We run several hundred unstaffed indoor substations and send technicians out to read meters and look for hot joints. We want an autonomous wheeled inspection robot for relay and switch rooms, which our own technicians will run and repair.

1. 200 robots a year. Middle price: sound parts matter more to us than the lowest cost.
2. It takes ordinary and thermal pictures of equipment 0.3 to 2.2 m above the floor, from 1 m away, in any direction without turning the whole robot.
3. It finds its own way at 0.5 m/s or more, turns round in a passage 900 mm wide, and crosses door sills 20 mm high.
4. At most 500 mm wide, 750 mm long and 900 mm high in any position, and at most 45 kg.
5. Two people lift it, one at each end. Each end must bear 250 N.
6. Five hours of work on one charge.
7. It charges at our docks. Two sprung pins stand 99 and 121 mm above the floor, one over the other, on an arm 100 mm wide and 100 mm long. It may arrive 15 mm to either side.
8. It must stop when it touches something, must not drive into an open cable trench, and needs an emergency stop. Its front must survive a 400 N push.
9. After a fault, one person can push it clear.
10. Dust and dripping water occur: IP54. The view must stay clear between our monthly visits.
11. Tyres, battery and cameras are changed on site with hand tools.
12. We expect a maker with a general fabrication and machine shop, and suppliers of castings, mouldings, profiles, printed parts, coatings and electronics.

## Design

**What the rooms ask for**

The 900 mm passage and the 20 mm sill settle the running gear. The 2.2 m reading height settles the head. I size loads for 40 kg, a cautious sum of the groups, though my mass budget is 36 kg. That is 392 N on the floor and 196 N for each person lifting.

With 200 robots a year, bent sheet and machined parts suit the volume. A moulded or die-cast shell would need large tools for few pieces.

**Turning on the spot and crossing sills**

Two driven wheels with castors would turn easily. But a 75 mm castor meets a 20 mm sill at 62° from the vertical and needs a push of 1.9 times its load. With half the weight on the castors, the driven tyres cannot grip that well.

I use four driven tyres of 234 mm and steer by skidding. They meet the sill at 34°, and with all four pulling they need a friction of about 0.31. The tyres are foam-filled, so nobody drives out to a puncture.

The wheelbase is 376 mm and the track 366 mm. The farthest corner in a turn is the bumper's end, 224 mm sideways and 345 mm forward. It sweeps a circle of 2 × √(224² + 345²) = 823 mm.

**Two motors for four wheels**

A motor at each wheel would add two units of 2.2 kg and take most of the mass margin. One motor a side, with a belt to both axles, does the same work.

- **Need:** the floor cannot ask for more than the tyres grip. That is 0.8 × 196 N × 0.117 m = 18.3 N m a side.
- **Supply:** 0.64 N m × 40 × 0.82 = 21 N m rated, from a 200 W servo with a 40:1 planetary reducer and a brake.
- **Speed:** the drives hold the wheels to 50 rpm, which is 0.61 m/s.

Each unit is 236.5 mm long with its shaft, and the chassis is 262 mm wide inside. They cannot lie end to end, so one lies over each axle. An 8 mm pitch belt, 20 mm wide, runs over 26-tooth pulleys and has to carry 21 / 0.0331 = 634 N at rated torque, to be checked against its maker's rating.

The C45 stub axles are 20 mm thick and run in two 6004 bearings. There is no suspension, so two wheels may carry everything. A sideways scrub of 157 N at the tread then bends the axle by the same 18.3 N m, about 29 MPa at the key seat.

**A steel tub with the battery low**

The chassis is 2 mm mild steel: front, floor and rear in one bent strip, with two sides welded on. The battery lies between the axles on a belly plate. It holds 25.6 V × 20 Ah = 512 Wh. Five hours at 80 W takes 400 Wh and leaves a fifth.

The milled grips at front and rear each hang on two M6 screws. A 250 N lift acts 34 mm out from the wall, and the screws sit 20.5 mm below the edge that pries. Each screw carries 250 × 34 / 20.5 / 2 = 207 N.

The rear contacts are copper bars 56 mm wide, at the dock's two heights. Their straight part reaches 22 mm to each side, which covers the 15 mm of docking error.

**Stopping before and after a touch**

A bumper long enough to stop the robot from full speed would need nearly 100 mm of stroke. The tyres leave room for 12 mm. So lidar and range sensors slow the robot to 0.15 m/s within 0.5 m of anything. From there it needs about 3 mm for reaction and 5 mm for braking at 2.2 m/s².

The bar spans the robot's full 448 mm. One of 382 mm would turn in 789 mm, but leave 33 mm bare at each side.

The bar is pinned to two sprung rods, one pin in a slot, so a knock at one end pushes the near rod straight in. A rigid bar on two rods would jam there. With the rods home, 400 N at the middle gives 400 × 208 / 4 / 417 = 50 MPa in the 25 × 10 mm bar. At its end, 120 mm past the rod, it gives about 166 MPa through the pin hole. Both are below the 240 MPa yield of 6061-T6.

Four optical sensors, one over each wheel's track, look at the floor 295 mm beyond the tyre's contact. That suits a stopping distance of about 100 mm.

**Seeing from 0.3 to 2.2 m**

A lifting mast would look at every panel squarely, but it adds mass, guides and a moving cable. A fixed head with its tilt axis at 738 mm needs 56° up and 24° down at 1 m. It has +90° and -30°.

The zoom and thermal cameras sit in two pods, one on each end of a through shaft, so they balance across the head. A small wiper keeps each camera's window clear, since a month's dust would dim the thermal picture as well. The thermal window is germanium, with a hard carbon coating that bears wiping.

Pan and tilt have a drive each, of one design: a NEMA 17 stepper and a 50:1 worm giving 0.12 × 50 × 0.34 = 2.0 N m. I estimate that tilt needs about 1.0 N m with seals and leads, still to be tested. For pan, the drag of the neck seal matters most and must be measured.

A geared motor with a brake would also do, but the worm's 3.6° lead angle, under the 7° friction angle behind that 0.34, holds the head without one. Each wheel slips on its hub at 3.5 N m if somebody forces the head. That puts 3.5 / 0.0175 = 200 N on the worm's bearing.

The lidar hangs under the head in a pedestal open to the front, so it looks out over the roof. It sees 220°.

**Skins, sections and machined parts**

Shell, deck and fenders are 2 mm 5052 sheet and the pedestal is 3 mm: laser-cut, bent and powder-coated. The pod tubes and head housing are sawn from 6063 extrusions, which give closed walls without welds. Bearing seats are turned or bored in 6061. The worm is case-hardened steel and its wheel phosphor bronze.

**Leads that turn**

A 14-way slip ring in the hollow pan shaft lets the head turn without end. The camera leads enter the tilt shaft by a notch and leave by its ends. One keyed plug in the roof parts the whole pedestal from the body.

**Building and repairing it**

The chassis takes bumper, axles, motors, belts and wheels first. Then come the deck with its electronics, the fenders, the shell, and the pedestal with its finished head. Rear hatch and belly plate close last.

A wheel comes off by one M12 nut, and six screws then free the tyre. A camera comes out through the front of its pod, once both caps are off, its lead is unplugged at the rear and its two screws are out. The battery leaves downward with the robot on stands. The belly plate hangs on four studs while its 12 screws are out.

**Check against the brief**

- **200 a year:** the processes suit it, but worms, worm wheels and toothed pulleys need a gear cutter, who is still to be found. Price: not costed, to be worked out before release.
- **Pictures from 0.3 to 2.2 m, all round:** met for aim. Focus and detail from 1 m are to be tested. Top-row meters are seen from 56° below and look foreshortened. The two antennas at the left rear are 110 mm long and end 510 mm above the floor. The cameras' lowest sight line, 30° down, passes them at about 540 mm. Rods of 373 mm would stand 35 mm above the tilt axis and cross the view. What the short ones cost in radio range is to be tested.
- **Speed:** met by the drives only, 0.61 m/s. Until a safety-rated scanner is fitted, the robot may do no more than 0.15 m/s, which misses the 0.5 m/s asked for. Finding its own way is to be tested.
- **900 mm passage:** the turn takes 823 mm. That leaves 38 mm a side if the robot skids round its exact middle, so the turn is to be tested.
- **20 mm sill:** clearance met, 51 mm under the belly screws. The climb is to be tested, since there is no suspension.
- **Size:** met, 448 × 650 mm, and about 813 mm high at the worst tilt. A rear bumper makes it up to 2 × 345 = 690 mm long.
- **Mass:** met by estimate as drawn, 36 to 40 kg against 45, to be weighed. The rear bumper, the pressure-sensitive edges, the scanner and the second contactor are still to be added to the sum.
- **Lifting:** met in the screws at 250 N an end, 207 N each against 4.2 kN at yield for an M6 of even class A2-50. The 2 mm wall round them is to be worked out.
- **Five hours:** met by a new battery at an average of 80 W, which is to be measured. Aged to 80% it holds 410 Wh, hardly more than the 400, so when to change it is to be settled.
- **Dock:** position met, 22 mm to either side. In the middle a pin lands on a screw's head, so contact there is to be tested.
- **Stop on touch:** missed in part. The front bumper covers the full width, but the rear has none. Nothing feels a touch at the sides or above 97 mm, where a shelf or an open cabinet door may stand. The robot reverses at 0.15 m/s on range sensors. If the sensors fail at full speed, 12 mm of stroke is not enough. Three things have to be worked out. The sides, shell and head need pressure-sensitive edges. The rear needs a bumper that lets the dock's arm in and reaches no farther out than the front one. And only a safety-rated scanner may allow more than 0.15 m/s, and its failure must stop the drives. Its type, its height above the floor and its tie to the drives are to be settled.
- **Trench:** to be tested.
- **Emergency stop:** met in function: either button cuts the power of wheels and head, and the brakes close. But a welded pole in the only contactor would leave a drive live, so a second contactor in series is to be worked out. One button is at the rear and a second, in series, at the front, because somebody ahead of the robot can't reach the rear one.
- **400 N push:** met in the bar, with about 166 MPa at its end against a yield of 240 MPa. The mounting is to be tested.
- **Pushing it clear:** to be tested for effort. The release button needs 24 V to open the brakes, so a flat battery would leave two people to lift the robot. A socket beside the button therefore takes a 24 V pack from the technician's kit. The pack feeds the button, and both brakes open while it is held.
- **IP54 and clear view:** to be tested. Both cameras' windows have wipers.
- **Repair on site:** met for battery and cameras, though battery and wheels need stands. Stretching a tyre onto its rim with hand tools is to be tested.

**What the model still lacks**

The model that follows does not yet have the rear bumper, the pressure-sensitive edges, the safety-rated scanner or the second contactor. All four must be worked out before its release.

design.py (build123d, millimetres) builds the pieces and their assembly, and ends with product, the parts list, where each made piece names the folder of its shop programs. Its other words: bodies: what moves as one, the first standing still; joins: how the copies of a body hold; joints: a tree, each at 0 in the pose drawn; stops: copies that meet at the end of a range; loops: pins that close a linkage; couples: gears, screws, belts and cables; followers: pushed along until they touch; rolls: how it runs on the floor; springs: their two ends; cables: drawn only; order: each copy with the way it comes from, and how far; show: about six seconds of the product at work; along: threaded on before the wire is fixed; bends: pressed aside as the other moves; yearly: how many are made in a year; spec: the ratings, loads, sizes and flows of such a product; drives: what moves each axis; tools: tool points with their payload. Part 1 of 5:

FILE: design.py
"""Four-wheeled, skid-steered indoor substation inspection robot with a lidar and a twin-pod pan-tilt head."""

import math
import re
from itertools import pairwise

from build123d import *


# The robot faces -y. Left and right drive are the same pieces, turned half round about z.
SHEET = 2
PITCH = {2: 0.4, 2.5: 0.45, 3: 0.5, 4: 0.7, 5: 0.8, 6: 1, 8: 1.25, 10: 1.5, 12: 1.75}
CLEAR = {2: 2.4, 3: 3.4, 4: 4.5, 5: 5.5, 6: 6.6, 10: 10.5}
CLINCH_HOLE = {3: 4.2, 4: 5.4, 5: 6.4, 6: 8.7}
SLIP = 0.02  # taken off a shaft or spigot that is pushed in by hand
PRESS = 0.02  # taken off the seat of a bearing's outer ring
GASKET, FOAM_GASKET, SQUEEZED = 1, 1.2, 0.8  # rubber and foam as cut, and both as fitted
EDGE_BREAK = 0.3  # on cut edges that a hand meets: small pieces are tumbled, the blanks of shell, fenders, chassis sides and belly plate brushed
PANEL_HOLE = 22.3  # IEC 60947-5-1 panel hole
# Depths of blind threads
RING_TAP, POST_TAP, BLOCK_TAP, ROD_TAP, GRILLE_TAP, COVER_TAP, BOSS_TAP, PORT_TAP, WORM_TAP = 8, 14, 9, 8, 5.5, 8, 4.7, 9, 6

# Wheels
TYRE_D, TYRE_W, TREAD_DEPTH, TREAD_BLOCKS, TREAD_ROW, CROWN_R = 234, 64, 3.5, 38, 8, 56
WHEELBASE, TRACK = 376, 366
RIM_D, RIM_W, RIM_FLANGE_D, RIM_FLANGE, RIM_BORE = 102, 48, 124, 3, 90  # 4 inch bead seat
RIM_HUB_L, RIM_WALL, SPOKES, SPOKE_W, RING_PCD = 18, 3, 6, 9, 96
TYRE_BORE, TYRE_BEAD = 99.5, 50  # stretched onto the rim, and squeezed between its flanges

# Chassis; heights from its underside
CLEARANCE, CHASSIS_W, CHASSIS_L, CHASSIS_H, CHASSIS_LIP = 56, 266, 486, 225, 22
WALL_X, END_Y, AXLE_H = CHASSIS_W / 2, CHASSIS_L / 2, TYRE_D / 2 - CLEARANCE
SIDE_TAB_L = 150
DRIVE_SIZE, DRIVE_HOLES, DRIVE_H = (124, 72, 30), (113, 53), 130.5
GRIP_D, GRIP_T, GRIP_R, GRIP_H, GRIP_WALL, GRIP_BOSS, GRIP_PITCH = 42, 41, 32, 200.5, 3, 10, 170
GRIP_LIP, GRIP_LIP_R, GRIP_LIP_L, GRIP_WINDOW_L = 16, 8, 130, 144
BELLY_OPENING, BELLY_RIM, BELLY_SCREW_X, BELLY_SCREW_Y = (224, 366), 18, 70, (-150, -50, 50, 150)
TRAY_STUD_PITCH, TRAY_STUD_D, TRAY_SLIDE, LEDGE = (200, 240), 4, 12, (28, 16)
RANGE_PITCH, RANGE_H, RANGE_D, RANGE_L = 156, 168, 18, 24  # in the shade of the grips
SENSOR_PORT_Y, SENSOR_PORT_H, SENSOR_PORT_D, SENSOR_LEAD_PITCH = 214, 212.5, 14, 4  # for the floor sensors' leads
BATTERY, STRAP_W, STRAP_FOOT, PAD = (180, 150, 130), 60, 22, 3
CONTACT_H, CONTACT_BAR, CONTACT_PITCH = 54, (56, 12, 4), 22
CONTACT_BLOCK, CONTACT_HOOD, CONTACT_BOSS, CONTACT_SCREW_X, LUG_T, LUG_L = (84, 46, 14), 12, (24, 38, 5), 35, 0.8, 16
CONTACT_SLEEVE_D, CONTACT_SLEEVE_L = 7, CONTACT_BLOCK[2] - 2 + CONTACT_BOSS[2]

# Stub axle; lengths outward from the chassis side
BEARING_6004, BEARING_6804, BEARING_626 = (20, 27, 42, 12), (20, 23.8, 32, 7), (6, 10.2, 19, 6)  # bore, inner ring, outside, width
AXLE_D, AXLE_COLLAR_D, AXLE_THREAD, AXLE_THREAD_L, AXLE_WASHER, KEY, KEY_L = 20, 25, 12, 22, 6, 6, 14
HOUSING_PILOT, HOUSING_D, HOUSING_FLANGE_D, HOUSING_FLANGE, HOUSING_PCD = 50, 52, 79, 6, 68
SEAL_LEAD_D, SEAL_LEAD_L = 23, 2.5  # the cone that opens the seal's lip, to ISO 6194
INNER_BEARING_Z, OUTER_BEARING_Z, SEAL_Z, SEAL_W, HUB_Z, PULLEY_Z = -4, 26, 38, 7, 47, -35

# Belt drive, HTD 8M
PULLEY_TEETH, BELT_PITCH, BELT_W, BELT_BACK, GROOVE_R, GROOVE_DEPTH, TOOTH_TIP_R = 26, 8, 20, 2.2, 2.7, 3.6, 0.9
BELT_TOOTH_R, BELT_TOOTH_H = 2.55, 3.4
PULLEY_R = round(PULLEY_TEETH * BELT_PITCH / math.tau - 0.686, 2)
PULLEY_W, PULLEY_FLANGE_D, PULLEY_FLANGE, PULLEY_HOLE_D, PULLEY_HOLE_PCD = 23, 72, 3, 10, 42
FLARE_D, FLARE = 66, 0.6  # the flanges lean away from the belt's edge
PULLEY_NOSE_D, PULLEY_LAND_D = 30, 26.8  # an axle pulley's nose walls in the keyway, and tapers to a land that meets only the bearing's inner ring
MOTOR_Y, MOTOR_H, MOTOR_X, MOTOR_PLATE = -150, 154, 86, 8
REDUCER_FLANGE, REDUCER_PILOT, REDUCER_PCD, REDUCER_SHAFT, REDUCER_KEY = 60, 50, 70, 14, 5  # size 60 planetary reducer
POSTS, POST_D = [(-45, 42), (45, 42), (35, -48)], 14
POST_L = WALL_X - SHEET - MOTOR_X - MOTOR_PLATE
ROLLER_Y, ROLLER_H, ROLLER_D, ROLLER_W, ROLLER_SLOT = 85, 133, 70, 24, 20  # the slot takes belts from 1037 to 1044

# Bumper; lengths forward from the chassis front
BUMPER_H, BUMPER_REACH, BUMPER_L, BAR_H, BAR_T, ROD_X = 28, 84, 448, 25, 10, 104  # the reach is that of the bar's middle
BUMPER_TRAVEL = 12  # of each rod; with one rod home, the bar has moved 17 in front of the tyre and is 2 short of it
NOSE_H, NOSE_DEPTH, NOSE_WALL = 24, 13, 2.5
GUIDE_D, GUIDE_L, GUIDE_NOSE, GUIDE_FLOOR, ROD_D, ROD_TAIL_D, ROD_HEAD_D = 18, 45, 12, 4, 12, 8, 14
ROD_COLLAR_D, ROD_COLLAR, TONGUE_T, TONGUE_L, TONGUE_SLOT = 17, 4, 6, 11, (20, 6.2)
BAR_PIN, BAR_PIN_HOLE, BAR_PIN_SLOT_L = (4, 14), 4.1, 5.6
GUIDE_BORE, GUIDE_TAIL_BORE, DOUBLER, DOUBLER_T = 12.2, 8.3, 44, 3
SPRING_D, SPRING_WIRE, SPRING_L, SPRING_FREE, SPRING_COILS, ARM_T, ARM_W = 11, 1, 25, 34, 8, 3, 14
FLAT_L, GUIDE_FLAT_Z = 8, 7  # spanner flats
SWITCH_X, SWITCH_Y = 28, -204

# Deck and fenders; heights from the deck's underside
WIDTH, FENDER_W, FENDER_TOP_Y, STEP_Y, STEP_DROP, FENDER_LIP = 448, 88, 98, 55, 96, 16
CAP_H, CAP_SCREW_X, CAP_SCREW_DROP = 36, (147, 208), 7.5
SENSOR_TAB_W, SENSOR_TAB_DROP, SENSOR_TAB_L, SENSOR_TAB_ANGLE = 26, 23, 24, 45  # behind each fender cap
FLOOR_SENSOR_D, FLOOR_SENSOR_L, FLOOR_SENSOR_ALONG = 12, 17, 13
DECK_LIP, DECK_PLAY, DECK_PORT_D, DECK_PORTS = 22, 1.5, 50, [(0, 55), (0, 120)]
DECK_NOTCH, CORNER_SEAL_H, SHELL_SEAL, FENDER_SCREW_X, FENDER_SCREW_Y = 6, DECK_LIP - SHEET, 6, 154, (115, 170, 225)
TOWER_X, TOWER_Y, TOWER_L, TOWER_FOOT, TOWER_SLOT, TOWER_SLOT_H = 52, 78, 160, 30, (90, 24), (30, 160)
BOARD, BOARD_HOLES, BOARD_T, BOARD_R, BOARD_H, STANDOFF_L = (120, 80), (110, 70), 1.6, 3, 95, 8
# Bought units on the deck: middle, size, screw pattern of their flanges, and the face and number of their sockets
UNIT_FLANGE, UNITS = 2, {
    "Computer": ((0, -130), (150, 110, 50), (120, 122), "rear", 6),
    "Ethernet switch": ((104, -130), (44, 90, 26), (0, 102), "left", 5),
    "Audio amplifier": ((-104, -130), (44, 70, 22), (0, 82), "right", 5),
    "Inertial sensor": ((0, 0), (36, 24, 14), (48, 0), "right", 1),
    "Radio": ((80, 192), (70, 56, 28), (82, 0), "top", 4),
    "Contactor": ((112, -30), (36, 60, 48), (0, 72), "top", 5),
    "Safety relay": ((-122, -22), (23, 90, 70), (0, 102), "top", 6),
    "Fuse block": ((-18, 192), (76, 36, 30), (88, 0), "top", 4),
    "Converter": ((118, 100), (44, 74, 24), (0, 86), "top", 2),
}
# The middle of each plug on the circuit boards
POWER_PLUGS = {"supply": (49, 0), "computer": (-33, -31), "switch": (-11, -31), "amplifier": (11, -31), "radio": (33, -31),
               "safety": (-33, 31), "controller": (-11, 31), "head": (11, 31), "lidar": (33, 31)}
BASE_PLUGS = {"fan": (-40, -32), "right drive": (-24, -32), "left drive": (-8, -32), "inertial": (9, -32), "computer": (24, -32), "safety": (40, -32),
              "head": (-32, 32), "supply": (-16, 32), "left lamp": (0, 32), "probe": (17, 32), "right lamp": (32, 32),
              "front sensors": (-24, -19), "battery": (-8, -19), "rear sensors": (8, -19), "left bumper": (50, -19), "right bumper": (50, -5), "release": (50, 9), "pack": (50, 23)}
HEAD_PLUGS = {"slip ring": (10, -0.5), "pan stepper": (-22, -30), "tilt stepper": (31, 8), "pan home": (-22, -18), "tilt home": (-6, 31),
              "thermal": (-1, 9.5), "spots": (6, 9.5), "wiper": (13, 10.1), "zoom": (20, 9.5), "thermal wiper": (2.5, 17)}
# The middle of each stepper driver on the head controller, and the land of the rear cover that cools it
STEPPER_DRIVERS, LAND_D = {"pan": (-2, -27), "tilt": (16, 26)}, 15

# Shell; heights from its foot
SHELL_W, SHELL_L, SHELL_H, SHELL_LIFT, SHOULDER, SLOPE = 335, 520, 187, 5, 45.5, 50
FRONT_KNEE, REAR_KNEE = 68, 138
SHELL_SCREW_H, SHELL_SCREW_X, SHELL_SCREW_Y = 8, (-95, 0, 95), (-172, 204)
SHELL_SLOT, ROOF_HOLE, SHELL_PAD_D = (7.5, 5.5), 7, 12  # they take up the scatter of welding
LAMP_Y, LAMP_DOWN, LAMP_D = -128, 35, 42
GRILLE_X, GRILLE_UP, GRILLE_D, GRILLE_T, GRILLE_PCD, GRILLE_RING, GRILLE_HOLE = 95, 77, 58, 9, 51, 4.1, 2
MASK_R, MASK_CHIN, MASK_CHIN_W, ROSETTE_UP, ROSETTE_D, PROBE_D = 38, 22, (46, 20), 36, 14, 5
ANTENNA_X, ANTENNA_PITCH, ANTENNA_OUT, ANTENNA_H, ANTENNA_L, ANTENNA_D, ANTENNA_HOLE = 140, 21, 18, 114, 110, 14, 16
STOP_AT, MAIN_SWITCH_AT, HATCH_AT, HATCH_OPENING, HATCH_RIM = (128, 105), (128, 55), (-8, 78), (176, 76), 14
RESET_AT, RELEASE_AT, PACK_AT, PUSH_BUTTON_L = (80, 30), (35, 30), (-10, 30), 30  # on the rear slope
FRONT_STOP_AT = (-128, 42)  # beside the lifting hands, not above them
FAN, FAN_HOLES, VENT_X, VENT_D, LOUVRE_T, MAT_D = 60, 50, 47, 56, 10, 60
ROOF_PORT_Y, ROOF_PORT_D, COAX_PORT_D, COAX_PORT_H = 88, 30, 16, 62
ROOF_SOCKET_L, ROOF_NOSE, ROOF_PLUG_H, COAX_LEADS = 16, (24, 14), 42, [(-2, 0, 3), (2, 0, 3)]  # leads: x, y and diameter

# Pedestal and lidar; heights from the roof
PEDESTAL_W, PEDESTAL_H, PEDESTAL_T, PEDESTAL_FOOT, FASCIA_Y, FASCIA_H = 120, 170, 3, 20, -72, 135
FASCIA_W, FASCIA_R = 78, 9  # between the noses of the sides, and the inside radius of these
PEDESTAL_FRONT, PEDESTAL_TOP_REAR, PEDESTAL_REAR, FOOT_SCREW_X, FOOT_SCREW_Y = 5, 62, 146, 72, (20, 78, 136)
LIDAR_FRONT, LIDAR_REAR, LIDAR_LEVELS, LIDAR_SCREW_Y, LIDAR_SCREW_H = -73, 55, (10, 55, 131, 134), 38, (42, 103)
PORT_PITCH, PORT_H, HANGER_X, HANGER_Y, LIDAR_PLAY, LIDAR_BAND = 26, 149.5, 28, -62, 0.3, 9

# Head: x is the line of sight, y the tilt axis; heights from the pedestal's top
PAN_Y, PAN_POSE, TILT_POSE, TILT_H = -12, 178, 36, 95
TILT_STOPS, STOP_PIN, STOP_SLOT_W, STOP_SLOT_DEPTH = (-32, 92), (4, 10), 4.6, 2  # the controller keeps 2 degrees off the stops
BASE_W, BASE_T, BASE_HOLES, NECK_AF, NECK_H, NECK_BORE, BASE_FLOOR, HEAD_PORT_D = 94, 5, 80, 80, 18, 66, 9, 25
PAN_FLANGE_D, PAN_FLANGE, PAN_FLANGE_PCD, PAN_PILOT, PAN_BEARING_H, PAN_SHAFT_H = 44, 4.5, 35, 24, (10, 30), 72
HUB_D, HUB_PCD, SPIGOT_D, SHAFT_D, SHAFT_BORE, SHAFT_FLAT = 74, 50, 37, 20, 12.5, 9.2
HEAD_W, HEAD_BOTTOM, HEAD_TOP, HEAD_R, HEAD_WALL, HEAD_FLOOR, HEAD_ROOM_R = 96, 22, 123, 8, 3, 8, 3.5
HEAD_REAR, HEAD_FRONT, FRONT_COVER_D, REAR_COVER_D, RIB_H, RIB_W, RIB_PITCH, COVER_SCREW_Y = -30, 28, 21, 8, 4, 7, 17, 36
DIMPLE_D, DIMPLE_DEPTH, LOCATING_D, LOCATING_PITCH = 10, 1, 4, 87
HEAD_BOARD, HEAD_BOARD_HOLES, FRONT_WALL = (78, 72), (70, 64), 2
VAULT_W, VAULT_H = 64, 4.5  # room under the housing's roof to lift the tilt wheel over its worm
CARTRIDGE_D, CARTRIDGE_FLANGE, CARTRIDGE_PCD, TILT_BEARING_Y = 54, 3, 45, 38

# Worm drive, the same on both axes: the wheel's axis is z and the worm lies along x
MODULE, WHEEL_TEETH, WORM_PD, WORM_L, WHEEL_D, WHEEL_W, TEETH_W, BACKLASH, PRESSURE_ANGLE = 0.7, 50, 11, 16, 37.2, 7, 6, 0.01, 20
WORM_Y, WORM_LEAD, LEAD_ANGLE = (MODULE * WHEEL_TEETH + WORM_PD) / 2, math.pi * MODULE, math.degrees(math.atan(MODULE / WORM_PD))
WHEEL_HUB_D, WHEEL_HUB_Z, WHEEL_SCREW_Z, WORM_SCREW_X = 30, 13, 8.5, 14.5
HUB_TURN = 5 * 360 / WHEEL_TEETH  # of the tilt wheel's set screw from the pods', so that its key passes over the carrier's post
CLUTCH_D, CLUTCH_THREAD_Z, CLUTCH_NOSE_D, CLUTCH_NOSE_Z, WHEEL_BOSS_D, WHEEL_BOSS, SHIM_T, DISC_SPRING_H = 25, -12, 23, -14.5, 33, 1, 1, 1.9
STEPPER, STEPPER_L, STEPPER_HOLES, STEPPER_PILOT, STEPPER_SHAFT, STEPPER_TAP = 42.3, 25, 31, 22, 5, 4.5  # NEMA 17
CARRIER_FACE, CARRIER_T, CARRIER_DROP, CARRIER_BEAM, POST_X, POST_T, POST_R = 22, 3, 21.5, 5, -16, 8, 12
POST_BORE, CARRIER_FOOT, KEEPER_PITCH, KEEPER_KEY_HOLE = 16.5, 33.5, 24, 4
CARRIER_HEEL, CARRIER_PIVOT, CARRIER_PIN, CARRIER_SCREW_PITCH, CARRIER_SCREW_Y, CARRIER_PLAY_HOLE, KEY_HOLE = 21.5, (15.5, 25.5), (3, 8), 16, (25.5, 30.5), 4, 5
HOME_AT, HOME_T, MAGNET_SEAT = (10, 8), 3.6, (4.1, 2.3)
FORK_W, FORK_SCREW_Z, FORK_TOP, ROTOR_D, ROTOR_AF, SLIP_RING_D, SLIP_RING_L, SLIP_SCREW_TURN = 12, 17.5, 27, 5, 4, 12.4, 22, 30

# Pods; x from the tilt axis along the line of sight, y outward from the pod's middle, z from the tilt axis
POD_Y, POD_DROP, POD_W, POD_H, POD_L, POD_R, POD_WALL, POD_CAP = 88, 6, 72, 80, 120, 12, 3, 4
POD_PORTS, POD_PORT_R, POD_ROOM_R, POD_HUB_D, POD_HUB_PCD, POD_HUB_END, POD_BOSS_R = (32, 69), 4, 7, 48, 41, 65, 15
FLUTE_L, FLUTE_W, FLUTE_DEPTH, FLUTE_PITCH = 28, 6, 1, 88
CAMERA_AT, CAMERA_WINDOW, THERMAL_AT, THERMAL_WINDOW, WINDOW_T = (4, -13), 42, (0, -8), 34, 2
SPOT_AT, SPOT_D, SHOE, SHOE_HOLES = [(-9, 15), (17, 15)], 12, (60, 20, 8), 40
WIPER_AT, WIPER_L, WIPER_W, WIPER_SWEEP, WIPER_MOTOR_HOLES, WIPER_SHAFT_L = (-25, -29), 52, 4.4, 100, 10, 14
PARK_PIN, PARK_PIN_R, PARK_ANGLE = (3, 10), 10, 2  # the arm parks so many degrees off the pin
WIPER_GLAND, BLADE_PRESS = (4.7, 1.3), 0.3
ZOOM_BODY, THERMAL_BODY, CAMERA_PLUG = (44, 44, -32, 46, 38), (34, 48, -26, 26, 32), (12, 6, 6)  # width, height, rear, front and lens


# ---------------------------------------------------------------- places
X, Y, Z = Vector(1, 0, 0), Vector(0, 1, 0), Vector(0, 0, 1)
UP, DOWN = (Align.CENTER, Align.CENTER, Align.MIN), (Align.CENTER, Align.CENTER, Align.MAX)
CUT, FLIP = Mode.SUBTRACT, Rot(180, 0, 0)


def at(x, y, z, out=Z, across=None):
    """A place whose z points along out."""
    return Plane((x, y, z), x_dir=across or (Y if abs(out.X) > 0.9 else X), z_dir=out).location


def listed(places):
    return places if isinstance(places, list) else [places]


def grid(dx, dy, z=0):
    return [Pos(x, y, z) for x in sorted({-dx / 2, dx / 2}) for y in sorted({-dy / 2, dy / 2})]


def ring(d, count, z=0, start=45):
    return [Rot(0, 0, start + k * 360 / count) * Pos(d / 2, 0, z) for k in range(count)]


def on(frames, places):
    """Each of the places on each of the frames."""
    return [f * p for f in listed(frames) for p in listed(places)]


def lifted(places, by):
    return on(places, Pos(0, 0, by))


def behind(places, depth):
    """The same places on the far face of a wall, looking the other way."""
    return on(places, Pos(0, 0, -depth) * FLIP)


SIDES = [Location(), Rot(0, 0, 180)]
CHASSIS = Pos(0, 0, CLEARANCE)
DECK = CHASSIS * Pos(0, 0, CHASSIS_H)
SHELL = DECK * Pos(0, 0, SHELL_LIFT)
PEDESTAL = SHELL * Pos(0, 0, SHELL_H)
HEAD = PEDESTAL * Pos(0, PAN_Y, PEDESTAL_H)
PAN = HEAD * Rot(0, 0, PAN_POSE)
TILT = PAN * Pos(0, 0, TILT_H) * Rot(0, -TILT_POSE, 0)

# On the chassis
AXLE_SEATS = [at(WALL_X, way * WHEELBASE / 2, AXLE_H, X, -Z) for way in (-1, 1)]
MOTOR_SEAT = at(MOTOR_X, MOTOR_Y, MOTOR_H, X)
POST_SEATS = [MOTOR_SEAT * Pos(*p, MOTOR_PLATE) for p in POSTS]
ROLLER_SEAT = at(WALL_X, ROLLER_Y, ROLLER_H, X)
END_WALL = at(0, -END_Y, 0, -Y)
DRIVE_SCREWS = on(END_WALL * Pos(0, DRIVE_H), grid(*DRIVE_HOLES))
GRIP_HOLES = grid(GRIP_PITCH, 0)
RANGE_SEATS = on(SIDES, on(END_WALL * Pos(0, RANGE_H), grid(RANGE_PITCH, 0)))  # two in front, two behind
SENSOR_PORTS = [at(WALL_X, way * SENSOR_PORT_Y, SENSOR_PORT_H, X) * Rot(0, 0, way * SENSOR_TAB_ANGLE) for way in (-1, 1)]
GUIDE_SEATS = [END_WALL * Pos(way * ROD_X, BUMPER_H) for way in (-1, 1)]
SWITCH_SEATS = [at(way * SWITCH_X, SWITCH_Y, BUMPER_H, -Y) for way in (-1, 1)]
CONTACT_SEAT = SIDES[1] * END_WALL * Pos(0, CONTACT_H)
BELLY = Pos(0, 0, -SQUEEZED)
BELLY_HOLES = grid(2 * BELLY_SCREW_X, BELLY_OPENING[1] + BELLY_RIM) + [Pos(way * (BELLY_OPENING[0] + BELLY_RIM) / 2, y) for way in (-1, 1) for y in BELLY_SCREW_Y]
TRAY_STUDS = grid(*TRAY_STUD_PITCH)
STRAP_HOLES = grid(STRAP_W / 2, BATTERY[1] + STRAP_FOOT + 4 * SHEET)
LIP_HOLES = grid(180, CHASSIS_L - 28)
TAB_HOLES = [Pos(WALL_X + 11.5, y) for y in (-50, 50)]

# On the deck
FENDER_HOLES = [Pos(FENDER_SCREW_X, way * y) for way in (-1, 1) for y in FENDER_SCREW_Y]
CAP_HOLES = [at(x, way * END_Y, -CAP_SCREW_DROP, Y * way) for way in (-1, 1) for x in CAP_SCREW_X]
FLOOR_SEATS = [at(TRACK / 2, way * END_Y, -SENSOR_TAB_DROP, Y * way, X * way) * Rot(-SENSOR_TAB_ANGLE, 0, 0) * Pos(0, FLOOR_SENSOR_ALONG) for way in (-1, 1)]  # y runs down the tab
TOWERS = [Pos(0, TOWER_Y, SHEET) * side for side in SIDES]
TOWER_HOLES = [Pos(FOOT_SCREW_X, y - TOWER_Y) for y in FOOT_SCREW_Y]
TOWER_SLOTS = [at(TOWER_X + SHEET, 0, h, X) for h in TOWER_SLOT_H]
BOARD_SEAT = at(TOWER_X + STANDOFF_L, 0, BOARD_H, X)
UNIT_SCREWS = [p for middle, _, holes, *_ in UNITS.values() for p in on(Pos(*middle), grid(*holes))]

# On the shell
SLANT = math.radians(SLOPE)
SHELL_END_SCREWS = [at(x, -SHELL_L / 2, SHELL_SCREW_H, -Y) for x in SHELL_SCREW_X]
SHELL_SIDE_SCREWS = [at(way * SHELL_W / 2, y, SHELL_SCREW_H, X * way) for way in (-1, 1) for y in SHELL_SCREW_Y]
SHELL_SCREWS = on(SIDES, SHELL_END_SCREWS) + SHELL_SIDE_SCREWS
SHOULDERS = [at(way * (SHELL_W / 2 - SHOULDER), 0, SHELL_H, (X * way + Z).normalized(), (X * way - Z).normalized()) for way in (1, -1)]
LAMP_SEATS = [seat * Pos(LAMP_DOWN, way * LAMP_Y) for way, seat in zip((1, -1), SHOULDERS)]
BACK = at(0, -SHELL_L / 2, 0, -Y)  # the rear panel is drawn facing -y and turned half round
HATCH_SEAT, COAX_PORT = BACK * Pos(*HATCH_AT), BACK * Pos(-ANTENNA_X, COAX_PORT_H)
HATCH_HOLES = grid(HATCH_OPENING[0] + HATCH_RIM, HATCH_OPENING[1] + HATCH_RIM) + grid(0, HATCH_OPENING[1] + HATCH_RIM)
VENT_SEATS, VENT_HOLES = grid(2 * VENT_X, 0, SHEET), grid(FAN_HOLES, FAN_HOLES)  # fan, outlet
ANTENNA_FOOT = BACK * Pos(-ANTENNA_X, ANTENNA_H)
BRACKET_HOLES = [Pos(way * 14, -30) for way in (-1, 1)]
ANTENNA_SEATS = [at(way * ANTENNA_PITCH / 2, 0, ANTENNA_OUT, Y) for way in (-1, 1)]
GRILLE_SEATS = [Pos(way * GRILLE_X, GRILLE_UP) for way in (-1, 1)]
FOOT_HOLES = [Pos(way * FOOT_SCREW_X, y) for way in (-1, 1) for y in FOOT_SCREW_Y]


def slope(knee):
    """The sloping face of a shell end: y runs up it from the knee."""
    return Pos(0, -SHELL_L / 2, knee) * Rot(SLOPE, 0, 0)


BUTTON_SEATS = [BACK * Pos(*p) for p in (STOP_AT, MAIN_SWITCH_AT)] + [slope(REAR_KNEE) * Pos(*p) for p in (RESET_AT, RELEASE_AT, PACK_AT)]
FRONT_STOP_SEAT = BACK * Pos(*FRONT_STOP_AT)  # in the front panel, which is not turned

# On the pedestal and in the head
LIDAR_SCREWS = [at(way * PEDESTAL_W / 2, LIDAR_SCREW_Y, h, X * way) for way in (-1, 1) for h in LIDAR_SCREW_H]
HANGER_SCREWS = [Pos(way * HANGER_X, HANGER_Y, PEDESTAL_H) for way in (-1, 1)]
PORT_SEATS = [at(k * PORT_PITCH, FASCIA_Y, PORT_H, -Y) for k in (-1, 0, 1)]
HEAD_MIDDLE, HEAD_HEIGHT = (HEAD_BOTTOM + HEAD_TOP) / 2, HEAD_TOP - HEAD_BOTTOM
GEARS = [Pos(0, 0, HEAD_BOTTOM + HEAD_FLOOR + CARRIER_DROP), at(0, HEAD_WALL + CARRIER_DROP - HEAD_W / 2, TILT_H, Y)]
CARRIER_HOLES = [on(at(0, y, -CARRIER_DROP, -Z), grid(CARRIER_SCREW_PITCH, 0)) for y in CARRIER_SCREW_Y]  # pan: through the hub; tilt: beside the cartridge
PIVOT_SEAT = at(*CARRIER_PIVOT, -CARRIER_DROP, -Z)
PAN_CLAMPS = on(Pos(0, CARRIER_SCREW_Y[0]), grid(CARRIER_SCREW_PITCH, 0))
KEY_WAY = Pos(0, math.hypot(CARRIER_SCREW_PITCH / 2, CARRIER_SCREW_Y[0]))  # the head turns each of the pan carrier's screws over this hole
STEPPER_SEAT = at(CARRIER_FACE, WORM_Y, 0, -X)
HOME_SEAT = at(CARRIER_FACE - CARRIER_T, *HOME_AT, -X)
WORM_BEARING_SEAT = at(POST_X, WORM_Y, 0, X)
KEEPER_SEATS = on(WORM_BEARING_SEAT, grid(0, KEEPER_PITCH))
FORK_SEATS = on(at(CARRIER_FACE - CARRIER_T, WORM_Y, FORK_SCREW_Z, -X), grid(FORK_W / 2, 0))
CHEEKS = [at(0, way * HEAD_W / 2, TILT_H, Y * way, Z.rotate(Axis.Y, -sum(TILT_STOPS) / 2)) for way in (1, -1)]  # x points to the stop pin at half its sweep
CARTRIDGE_HOLES = ring(CARTRIDGE_PCD, 4, start=90)[:3]  # clear of the stop slot and of the tilt carrier's foot
COVER_HOLES = grid(2 * COVER_SCREW_Y, HEAD_HEIGHT - HEAD_FLOOR)
FRONT_SEAT, REAR_SEAT = at(HEAD_FRONT, 0, HEAD_MIDDLE, X), at(HEAD_REAR, 0, HEAD_MIDDLE, -X, -Y)
LANDS = [Pos(-x, y, SQUEEZED) for x, y in STEPPER_DRIVERS.values()]  # in the rear cover, which the board turns its back to
POD_HOLES = on(Pos(0, -POD_DROP), grid(*POD_PORTS))
POD_ENDS = [at(way * POD_L / 2, 0, 0, X * way, Y * way) for way in (1, -1)]
POD_CHEEK = at(0, -POD_W / 2, 0, -Y)
STOP_PIN_SEAT = POD_CHEEK * Pos(0, POD_HUB_PCD / 2)
SHOE_SCREWS = [at(way * SHOE_HOLES / 2, 0, -POD_DROP - POD_H / 2, -Z) for way in (-1, 1)]
WIPER_SCREWS = on(Pos(*WIPER_AT, POD_CAP), grid(0, WIPER_MOTOR_HOLES))
PARK_SEAT = Pos(*WIPER_AT, POD_CAP) * Rot(0, 0, PARK_ANGLE) * Pos(-(WIPER_W + PARK_PIN[0]) / 2, PARK_PIN_R)


# ---------------------------------------------------------------- features
def outline(points, plane=Plane.XY, radius=0):
    with BuildSketch(plane) as sketch:
        with BuildLine():
            if radius:
                FilletPolyline(*points, radius=radius, close=True)
            else:
                Polyline(*points, close=True)
        make_face()
    return sketch.sketch


def rounded(w, h, r, place=Location()):
    with BuildSketch(Plane(place)) as sketch:
        RectangleRounded(w, h, r)
    return sketch.sketch


def half_section(points):
    """The (radius, z) section of a turned piece. A third number breaks that corner by so much."""
    corners = []
    for before, here, after in zip([points[-1], *points], points, [*points[1:], points[0]]):
        corner = Vector(*here[:2])
        corners += [corner + (Vector(*p[:2]) - corner).normalized() * here[2] for p in (before, after)] if len(here) > 2 else [corner]
    return outline(corners, Plane.XZ)


def folded(points, t, plane, inside=None):
    """The section of a sheet t thick that lies left of the line through the points, bent at an inside radius of t unless one is given."""
    near, inside = [Vector(*p) for p in points], inside or t
    left = [Z.cross(b - a).normalized() for a, b in pairwise(near)]
    far = [p + (a + b) * (t / (1 + a.dot(b))) for p, a, b in zip(near, [left[0], *left], [*left, left[-1]])]
    radii = [inside + t if a.cross(b).Z > 0 else inside for a, b in pairwise(left)]
    with BuildSketch(plane) as sketch:
        with BuildLine():
            FilletPolyline(*near, radius=radii)
            FilletPolyline(*far, radius=[2 * inside + t - r for r in radii])
            Line(near[0], far[0])
            Line(near[-1], far[-1])
        make_face()
    return sketch.sketch


def block(places, length, width, height, mode=Mode.ADD):
    with Locations(*listed(places)):
        Box(length, width, height, align=UP, mode=mode)


def boss(places, d, height):
    with Locations(*listed(places)):
        Cylinder(d / 2, height, align=UP)


def hole(places, d, depth):
    with Locations(*listed(places)):
        Cylinder(d / 2, depth, align=DOWN, mode=CUT)


def drilled(places, d, depth):
    """A blind hole that ends in the point of a 118 degree drill."""
    hole(places, d, depth)
    with Locations(*lifted(places, -depth)):
        Cone(0, d / 2, 0.3 * d, align=DOWN, mode=CUT)


def tapped(places, m, depth):
    """A blind thread, drilled three pitches deeper."""
    hole(places, m, depth)
    drilled(places, m - PITCH[m], depth + 3 * PITCH[m])


def countersunk(places, m, depth):
    """A clearance hole for the head of ISO 10642."""
    hole(places, CLEAR[m], depth)
    with Locations(*listed(places)):
        Cone(m / 2, 1.12 * m, 0.62 * m, align=DOWN, mode=CUT)


def slot(places, length, width, depth):
    with BuildSketch(*[Plane(p) for p in listed(places)]) as sketch:
        SlotOverall(length, width)
    extrude(sketch.sketch, -depth, mode=CUT)


def keyway(bore, key, z, length):
    """A hub's keyway to DIN 6885, toward +x."""
    block(Pos(bore / 4 + key / 4 - 0.1, 0, z), bore / 2 + key / 2 - 0.2, key, length, CUT)


def cover(opening, rim, t):
    """A plate that overlaps an opening all round."""
    extrude(rounded(opening[0] + 2 * rim, opening[1] + 2 * rim, rim / 2), t)


def cover_gasket(opening, rim, holes):
    """A foam frame. A washer lies in each of its holes, so that the screws clamp metal."""
    with BuildPart() as gasket:
        cover(opening, rim, FOAM_GASKET)
        extrude(rounded(*opening, rim), FOAM_GASKET, mode=CUT)
        hole(lifted(holes, FOAM_GASKET), 9.2, FOAM_GASKET)
    return gasket.part


def tube(d, bore, length):
    with BuildPart() as part:
        with BuildSketch():
            Circle(d / 2)
            Circle(bore / 2, mode=CUT)
        extrude(amount=length)
    return part.part


# ---------------------------------------------------------------- chassis
def make_chassis_pan():
    """Front plate, floor and rear plate in one strip."""
    lip = END_Y - CHASSIS_LIP
    with BuildPart() as pan:
        path = [(-lip, CHASSIS_H), (-END_Y, CHASSIS_H), (-END_Y, 0), (END_Y, 0), (END_Y, CHASSIS_H), (lip, CHASSIS_H)]
        extrude(folded(path, SHEET, Plane.YZ), WALL_X - SHEET, both=True)
        hole(on(SIDES, DRIVE_SCREWS), CLEAR[4], SHEET)
        hole(on(SIDES, on(END_WALL * Pos(0, GRIP_H), GRIP_HOLES)), CLEAR[6], SHEET)
        hole(GUIDE_SEATS, 12.3, SHEET)
        hole(lifted(LIP_HOLES, CHASSIS_H), CLINCH_HOLE[5], SHEET)
        with BuildSketch():  # the belly opening, with a forked ledge for each stud of the belly plate
            RectangleRounded(*BELLY_OPENING, BELLY_RIM)
            with Locations(*on(TRAY_STUDS, Pos(0, 2))):
                RectangleRounded(*LEDGE, 3, mode=CUT)
            with Locations(*on(TRAY_STUDS, Pos(0, -TRAY_SLIDE / 2))):
                SlotCenterToCenter(TRAY_SLIDE, TRAY_STUD_D + 0.6, rotation=90)
        extrude(amount=SHEET, mode=CUT)
        hole(lifted(BELLY_HOLES, SHEET), CLINCH_HOLE[4], SHEET)
        hole(RANGE_SEATS, RANGE_D + 0.3, SHEET)
        extrude(rounded(CONTACT_BOSS[0] + 0.6, CONTACT_BOSS[1] + 0.6, 4, CONTACT_SEAT), -SHEET, mode=CUT)
        hole(on(CONTACT_SEAT, grid(2 * CONTACT_SCREW_X, 0)), CLEAR[4], SHEET)
    return pan.part


def make_belly_plate():
    """Comes off with the battery on it while the robot is on stands; with its screws out it hangs on four studs until it is slid forward."""
    with BuildPart() as plate:
        cover(BELLY_OPENING, BELLY_RIM, -SHEET)
        hole(BELLY_HOLES, CLEAR[4], SHEET)
        hole(STRAP_HOLES + TRAY_STUDS, CLINCH_HOLE[4], SHEET)
    return plate.part


def make_belly_gasket():
    return cover_gasket(BELLY_OPENING, BELLY_RIM, BELLY_HOLES)


def make_chassis_side():
    """The reliefs beside its tab are welded shut."""
    with BuildPart() as side:
        extrude(rounded(CHASSIS_L, CHASSIS_H, 2 * SHEET, at(WALL_X, 0, CHASSIS_H / 2, X)), -SHEET)
        block(Pos(WALL_X, 0, CHASSIS_H - 6), 10, SIDE_TAB_L + 2 * SHEET, 6, CUT)
        tab = [(WALL_X + CHASSIS_LIP - SHEET, CHASSIS_H), (WALL_X - SHEET, CHASSIS_H), (WALL_X - SHEET, CHASSIS_H - 6)]
        extrude(folded(tab, SHEET, Plane.XZ), SIDE_TAB_L / 2, both=True)
        hole(lifted(TAB_HOLES, CHASSIS_H), CLINCH_HOLE[5], SHEET)
        hole(AXLE_SEATS, HOUSING_PILOT + 0.3, SHEET)
        hole(on(AXLE_SEATS, ring(HOUSING_PCD, 4)), CLINCH_HOLE[6], SHEET)
        hole(lifted(POST_SEATS, POST_L + SHEET), CLEAR[6], SHEET)
        slot(ROLLER_SEAT * Rot(0, 0, 90), ROLLER_SLOT + CLEAR[10], CLEAR[10], SHEET)
        hole(SENSOR_PORTS, SENSOR_PORT_D, SHEET)
    return side.part


def make_switch_bracket():
    with BuildPart() as bracket:
        extrude(folded([(0, BUMPER_H + 12), (0, 0), (18, 0)], SHEET, Plane.YZ), SWITCH_X + 12, both=True)
        hole([at(way * SWITCH_X, 0, BUMPER_H - SHEET, -Y) for way in (-1, 1)], 10.3, SHEET)
    return bracket.part


def make_battery_stop():
    with BuildPart() as stop:
        extrude(folded([(0, 14), (0, 0), (18, 0)], SHEET, Plane.XZ), 40, both=True)
    return stop.part


def make_battery_strap():
    leg, top = BATTERY[1] / 2 + 0.5, BATTERY[2] + 0.7 * PAD
    with BuildPart() as strap:
        path = [(-leg - STRAP_FOOT - SHEET, 0), (-leg, 0), (-leg, top), (leg, top), (leg, 0), (leg + STRAP_FOOT + SHEET, 0)]
        extrude(folded(path, SHEET, Plane.YZ), STRAP_W / 2, both=True)
        hole(lifted(STRAP_HOLES, SHEET), CLEAR[4], SHEET)
    return strap.part


def make_battery_pad():
    with BuildPart() as pad:
        extrude(rounded(STRAP_W - 4, BATTERY[1] - 20, 4), PAD)
    return pad.part


def make_lifting_grip():
    """Open underneath for the fingers, which hook round a thick, rounded lip. z points away from the chassis."""
    half, top = CHASSIS_W / 2, Plane.XZ.offset(-GRIP_T / 2)
    with BuildPart() as grip:
        extrude(outline([(-half, 0), (half, 0), (half, GRIP_D), (-half, GRIP_D)], top), GRIP_T)
        fillet(grip.edges().filter_by(Axis.Y).group_by(Axis.Z)[-1], GRIP_R)
        chamfer(grip.edges().group_by(Axis.Y)[-1].filter_by(lambda e: e.center().Z > 1), 0.4)
        end, front, lip, hand = half - GRIP_WALL, GRIP_D - GRIP_WALL, GRIP_D - GRIP_LIP, GRIP_LIP_L / 2
        bosses = [(p.position.X + x, z) for p in GRIP_HOLES for x, z in ((-12, GRIP_WALL), (-5, GRIP_BOSS), (5, GRIP_BOSS), (12, GRIP_WALL))]
        with BuildSketch(top.offset(GRIP_WALL)) as pocket:
            Polygon((-end, GRIP_WALL), *bosses, (end, GRIP_WALL), (end, front), (hand, front), (hand, lip), (-hand, lip), (-hand, front), (-end, front), align=None)
            fillet(pocket.vertices().group_by(Axis.Y)[0], 6.5)
            fillet(pocket.vertices().group_by(Axis.Y)[-1].filter_by(lambda v: abs(v.X) > hand + 1), GRIP_R - GRIP_WALL)
            fillet(pocket.vertices().group_by(Axis.Y)[-1].filter_by(lambda v: abs(v.X) < hand + 1), 4.5)
        extrude(amount=GRIP_T, mode=CUT)
        extrude(rounded(GRIP_WINDOW_L, GRIP_T - GRIP_WALL - GRIP_LIP, 5.5, Pos(0, (GRIP_LIP - GRIP_WALL) / 2)), front, mode=CUT)
        fillet(grip.edges().filter_by(Axis.X).group_by(Axis.Y)[0].filter_by(lambda e: abs(e.center().Z - lip) < 0.1), GRIP_LIP_R)
        hole(lifted(GRIP_HOLES, GRIP_BOSS), 6, GRIP_BOSS)
    return grip.part


CONTACT_SEATS = grid(0, CONTACT_PITCH, CONTACT_BLOCK[2] - 2)


def make_contact_block():
    """A brass sleeve passes it behind each contact, so that no contact pressure goes through the plastic."""
    w, h, t = CONTACT_BLOCK
    with BuildPart() as insulator:
        extrude(rounded(w, h, 2), t + CONTACT_HOOD)
        block(Pos(0, -4, t), w, h, CONTACT_HOOD, CUT)
        extrude(rounded(*CONTACT_BOSS[:2], 4), -CONTACT_BOSS[2])
        slot(lifted(CONTACT_SEATS, 2), CONTACT_BAR[0] + 0.4, CONTACT_BAR[1] + 0.4, 2)
        hole(CONTACT_SEATS, CONTACT_SLEEVE_D + 0.2, CONTACT_SLEEVE_L)
        tapped(behind(grid(2 * CONTACT_SCREW_X, 0), 0), 4, BLOCK_TAP)
    return insulator.part


def make_charging_contact():
    with BuildPart() as contact:
        with BuildSketch():
            SlotOverall(*CONTACT_BAR[:2])
        extrude(amount=CONTACT_BAR[2])
        countersunk(Pos(0, 0, CONTACT_BAR[2]), 4, CONTACT_BAR[2])
    return contact.part


# ---------------------------------------------------------------- bumper
# The bar is pinned to two rods that slide each on its own. Struck at one end, it swings about the far pin and pushes the near rod straight in.
ROD_END, ROD_TAIL_END = BUMPER_REACH + BAR_T / 2 - 1, 0.2 - GUIDE_NOSE - ARM_T  # the tail is short of the arm's face, so that the screw clamps it
ROD_PIN_SEAT = at(0, -TONGUE_T / 2, BUMPER_REACH, -Y)


def make_bumper_guide():
    bore, tail = GUIDE_BORE / 2, GUIDE_TAIL_BORE / 2
    with BuildPart() as guide:
        revolve(half_section([(tail, -GUIDE_NOSE), (6, -GUIDE_NOSE, 0.7), (6, -2), (5.3, -2), (5.3, 0), (GUIDE_D / 2, 0), (GUIDE_D / 2, GUIDE_L, 0.5),
                              (bore, GUIDE_L, 0.3), (bore, GUIDE_FLOOR), (tail, GUIDE_FLOOR)]), Axis.Z)
        for way in (-1, 1):
            block(Pos(way * 10, 0, GUIDE_FLAT_Z - FLAT_L / 2), 4, GUIDE_D, FLAT_L, CUT)  # flats for a 16 spanner, held upright while the nut is drawn to 6 N m
    return guide.part


def make_guide_doubler():
    """Stiffens the front plate behind a guide."""
    with BuildPart() as doubler:
        extrude(rounded(DOUBLER, DOUBLER, 4), DOUBLER_T)
        hole(Pos(0, 0, DOUBLER_T), 12.5, DOUBLER_T)
    return doubler.part


def make_bumper_rod():
    """Both ends are flatted: a tongue for the bar, and a key for the switch arm."""
    step, stop = GUIDE_FLOOR + SPRING_L, GUIDE_L + BUMPER_TRAVEL
    with BuildPart() as rod:
        revolve(half_section([(0, ROD_TAIL_END), (ROD_TAIL_D / 2, ROD_TAIL_END, 0.4), (ROD_TAIL_D / 2, step), (ROD_D / 2, step, 0.4), (ROD_D / 2, stop),
                              (ROD_COLLAR_D / 2, stop), (ROD_COLLAR_D / 2, stop + ROD_COLLAR, 0.4), (ROD_HEAD_D / 2, stop + ROD_COLLAR),
                              (ROD_HEAD_D / 2, ROD_END, 0.8), (0, ROD_END)]), Axis.Z)
        tapped(at(0, 0, ROD_TAIL_END, -Z), 4, ROD_TAP)
        for z in (ROD_END - TONGUE_L, -GUIDE_NOSE - TONGUE_L):
            block(grid(0, TONGUE_T + ROD_HEAD_D, z), ROD_HEAD_D, ROD_HEAD_D, TONGUE_L, CUT)
        hole(ROD_PIN_SEAT, BAR_PIN[0] - PRESS, TONGUE_T)
    return rod.part


TONGUE_SEATS = grid(2 * ROD_X, 0, BAR_T / 2)
BAR_PIN_SEATS, BAR_PIN_DEPTH = [at(way * ROD_X, -BAR_H / 2, 0, -Y) for way in (-1, 1)], (BAR_H + BAR_PIN[1]) / 2 + 0.3


def make_bumper_bar():
    """The pins go in from below: one into a hole, the other into a slot that lets the bar swing."""
    with BuildPart() as bar:
        Box(BUMPER_L, BAR_H, BAR_T)
        slot(TONGUE_SEATS, *TONGUE_SLOT, BAR_T)
        hole(BAR_PIN_SEATS[0], BAR_PIN_HOLE, BAR_PIN_DEPTH)
        slot(BAR_PIN_SEATS[1], BAR_PIN_SLOT_L, BAR_PIN_HOLE, BAR_PIN_DEPTH)
    return bar.part


def nose_section(plane=Plane.XY):
    """A hollow D, with its back on y = 0."""
    with BuildSketch(plane) as section:
        for wall, mode in ((0, Mode.ADD), (NOSE_WALL, CUT)):
            with BuildLine():
                arch = ThreePointArc((wall - NOSE_H / 2, wall), (0, NOSE_DEPTH - wall), (NOSE_H / 2 - wall, wall))
                Line(arch @ 1, arch @ 0)
            make_face(mode=mode)
    return section.sketch


def make_bumper_nose():
    """Hollow rubber, which gives 8 more when the rods are home."""
    with BuildPart() as nose:
        extrude(nose_section(Plane.YZ), BUMPER_L / 2, both=True)
    return nose.part


def make_bumper_spring():
    return tube(SPRING_D, SPRING_D - 2 * SPRING_WIRE, SPRING_L)


def make_switch_arm():
    """Reaches from a rod's tail to its switch, and stops the rod's return against the guide."""
    with BuildPart() as arm:
        with BuildSketch():
            with Locations(((ROD_X - SWITCH_X) / 2, 0)):
                SlotCenterToCenter(ROD_X - SWITCH_X, ARM_W)
        extrude(amount=-ARM_T)
        with BuildSketch():
            Circle(ROD_TAIL_D / 2 + 0.1)
            Rectangle(ARM_W, TONGUE_T + 0.2, mode=Mode.INTERSECT)
        extrude(amount=-ARM_T, mode=CUT)
    return arm.part


# ---------------------------------------------------------------- wheel drive
KEY_SEATS = [at(AXLE_D / 2 - 3.5, 0, z, X, Z) for z in (PULLEY_Z + 12, HUB_Z + RIM_HUB_L / 2)]
SPACER_Z = INNER_BEARING_Z + BEARING_6004[3]
RIM_INSIDE = TRACK / 2 - WALL_X - RIM_W / 2
RIM_FACE = RIM_INSIDE + RIM_W + RIM_FLANGE

def make_axle_housing():
    seat, end = (BEARING_6004[2] - PRESS) / 2, SEAL_Z + SEAL_W
    with BuildPart() as housing:
        revolve(half_section([(seat, INNER_BEARING_Z, 0.5), (HOUSING_PILOT / 2, INNER_BEARING_Z, 0.5), (HOUSING_PILOT / 2, 0), (HOUSING_FLANGE_D / 2, 0, 0.5),
                              (HOUSING_FLANGE_D / 2, HOUSING_FLANGE, 0.5), (HOUSING_D / 2, HOUSING_FLANGE), (HOUSING_D / 2, end, 1), (seat, end, 0.8),
                              (seat, OUTER_BEARING_Z), (seat - 3, OUTER_BEARING_Z), (seat - 3, SPACER_Z), (seat, SPACER_Z)]), Axis.Z)
        hole(ring(HOUSING_PCD, 4, HOUSING_FLANGE), CLEAR[6], HOUSING_FLANGE)
    return housing.part


AXLE_ENDS = (PULLEY_Z - PULLEY_FLANGE + 0.5, HUB_Z + RIM_HUB_L - 0.5)  # shoulders, short of the hubs so that the nuts clamp


def make_stub_axle():
    """Its bearing seats are k6."""
    seat, hub, collar, thread = (AXLE_D + 0.01) / 2, (AXLE_D - SLIP) / 2, AXLE_COLLAR_D / 2, AXLE_THREAD / 2
    a, b = AXLE_ENDS
    with BuildPart() as axle:
        revolve(half_section([(0, a - AXLE_THREAD_L), (thread, a - AXLE_THREAD_L, 1.2), (thread, a), (hub, a, 0.5), (hub, INNER_BEARING_Z - 1),
                              (seat, INNER_BEARING_Z), (seat, SEAL_Z), (SEAL_LEAD_D / 2, SEAL_Z), (collar, SEAL_Z + SEAL_LEAD_L), (collar, HUB_Z, 0.5), (hub, HUB_Z), (hub, b, 0.5),
                              (thread, b), (thread, b + AXLE_THREAD_L, 1.2), (0, b + AXLE_THREAD_L)]), Axis.Z)
        slot(lifted(KEY_SEATS, KEY), KEY_L, KEY, KEY)
    return axle.part


def make_bearing_spacer():
    return tube(26, AXLE_D + 0.5, OUTER_BEARING_Z - SPACER_Z)


GROOVE_CENTRE = Vector(PULLEY_R - GROOVE_DEPTH + GROOVE_R, 0)
TIP_TURN = math.degrees(2 * math.asin((GROOVE_R + TOOTH_TIP_R) / 2 / GROOVE_CENTRE.X))
TIP_CENTRES = [GROOVE_CENTRE.rotate(Axis.Z, way * TIP_TURN) for way in (-1, 1)]  # on the same circle as the groove's centre


def pulley_teeth():
    """The section of a pulley's toothed part, at z = 0: round grooves that flare into the rim, to ISO 13050."""
    flanks = [GROOVE_CENTRE + (tip - GROOVE_CENTRE).normalized() * GROOVE_R for tip in TIP_CENTRES]
    crests = [tip.normalized() * PULLEY_R for tip in TIP_CENTRES]
    with BuildSketch() as groove:
        with BuildLine():
            ThreePointArc(flanks[0], GROOVE_CENTRE - X * GROOVE_R, flanks[1])
            RadiusArc(crests[0], flanks[0], -TOOTH_TIP_R)
            RadiusArc(flanks[1], crests[1], -TOOTH_TIP_R)
            Polyline(crests[1], crests[1] + X, crests[0] + X, crests[0])
        make_face()
    with BuildSketch() as teeth:
        Circle(PULLEY_R)
        with PolarLocations(0, PULLEY_TEETH):
            add(groove.sketch, mode=CUT)
    return teeth.sketch


PULLEY_HOLES = ring(PULLEY_HOLE_PCD, 8, PULLEY_W + PULLEY_FLANGE, 22.5)


def flange_rim(z):
    """The rim of a flange whose face toward the belt is at z."""
    return [(FLARE_D / 2, z), (PULLEY_FLANGE_D / 2, z + FLARE), (PULLEY_FLANGE_D / 2, z + PULLEY_FLANGE, 0.5)]


def make_axle_pulley():
    bore, flange, length = AXLE_D / 2, PULLEY_W + PULLEY_FLANGE, INNER_BEARING_Z - PULLEY_Z
    nose, taper = PULLEY_NOSE_D / 2, (PULLEY_NOSE_D - PULLEY_LAND_D) / 2
    with BuildPart() as pulley:
        revolve(half_section([(bore, 0, 0.5), (bore + 5, 0), (bore + 5, PULLEY_W), *flange_rim(PULLEY_W), (nose, flange), (nose, length, taper), (bore, length, 0.5)]), Axis.Z)
        extrude(pulley_teeth(), PULLEY_W)
        hole(Pos(0, 0, length), AXLE_D, length)
        keyway(AXLE_D, KEY, 0, length)
        hole(PULLEY_HOLES, PULLEY_HOLE_D, flange)
    return pulley.part


def make_pulley_flange():
    """The inboard flange of an axle pulley: it sits on the axle, and the axle's nut clamps it to the pulley."""
    with BuildPart() as flange:
        revolve(half_section([(AXLE_D / 2, 0, 0.4), *flange_rim(0), (AXLE_D / 2, PULLEY_FLANGE)]), Axis.Z)
    return flange.part


def make_motor_pulley():
    bore, flange = REDUCER_SHAFT / 2, PULLEY_W + PULLEY_FLANGE
    with BuildPart() as pulley:
        revolve(half_section([(bore, PULLEY_W), *flange_rim(PULLEY_W), (bore, flange, 0.5)]), Axis.Z)
        extrude(pulley_teeth(), PULLEY_W)
        hole(Pos(0, 0, flange), REDUCER_SHAFT, flange)
        keyway(REDUCER_SHAFT, REDUCER_KEY, 0, flange)
        hole(PULLEY_HOLES, PULLEY_HOLE_D, flange)
    return pulley.part


def make_motor_plate():
    (x0, y0), (x1, y1), (x2, y2) = POSTS
    with BuildPart() as plate:
        extrude(outline([(x0 - 10, y0 + 9), (-34, -34), (x2 + 6, y2 - 16), (x1 + 10, y1 + 9)], radius=9), MOTOR_PLATE)
        hole(Pos(0, 0, MOTOR_PLATE), REDUCER_PILOT, MOTOR_PLATE)
        countersunk(ring(REDUCER_PCD, 4, MOTOR_PLATE), 5, MOTOR_PLATE)
        hole([Pos(*p, MOTOR_PLATE) for p in POSTS], CLEAR[6], MOTOR_PLATE)
    return plate.part


def make_motor_post():
    with BuildPart() as post:
        revolve(half_section([(2.5, 0), (POST_D / 2, 0, 0.5), (POST_D / 2, POST_L, 0.5), (2.5, POST_L)]), Axis.Z)
        hole([Pos(0, 0, POST_L), FLIP], 6, POST_TAP)
    return post.part


def make_slot_cover():
    """Under the roller's nut; it shuts the slot wherever the roller is set."""
    with BuildPart() as cover:
        with BuildSketch():
            SlotCenterToCenter(2 * ROLLER_SLOT, 22, rotation=90)
            Circle(CLEAR[10] / 2, mode=CUT)
        extrude(amount=SHEET)
    return cover.part


def make_wheel_rim():
    bore, seat, flange, hub_end = AXLE_D / 2, RIM_D / 2, RIM_FLANGE_D / 2, HUB_Z + RIM_HUB_L
    with BuildPart() as rim:
        revolve(half_section([(bore, HUB_Z, 0.5), (RIM_BORE / 2, HUB_Z), (RIM_BORE / 2, RIM_INSIDE), (seat, RIM_INSIDE, 0.5), (seat, RIM_INSIDE + RIM_W), (flange, RIM_INSIDE + RIM_W, 0.5),
                              (flange, RIM_FACE, 0.8), (seat - 1, RIM_FACE), (seat - 4, RIM_FACE - 3), (17, RIM_FACE - 3, 0.8), (17, hub_end), (bore, hub_end, 0.5)]), Axis.Z)
        with BuildSketch(Plane.XY.offset(RIM_INSIDE)) as windows:
            Circle(seat - RIM_WALL)
            Circle(21, mode=CUT)
            with PolarLocations(seat / 2, SPOKES):
                Rectangle(seat, SPOKE_W, mode=CUT)
            fillet(windows.vertices(), 6.5)
        extrude(amount=RIM_FACE, mode=CUT)
        keyway(AXLE_D, KEY, HUB_Z, RIM_HUB_L)
        tapped(behind(ring(RING_PCD, SPOKES, RIM_INSIDE, 0), 0), 3, RING_TAP)
    return rim.part
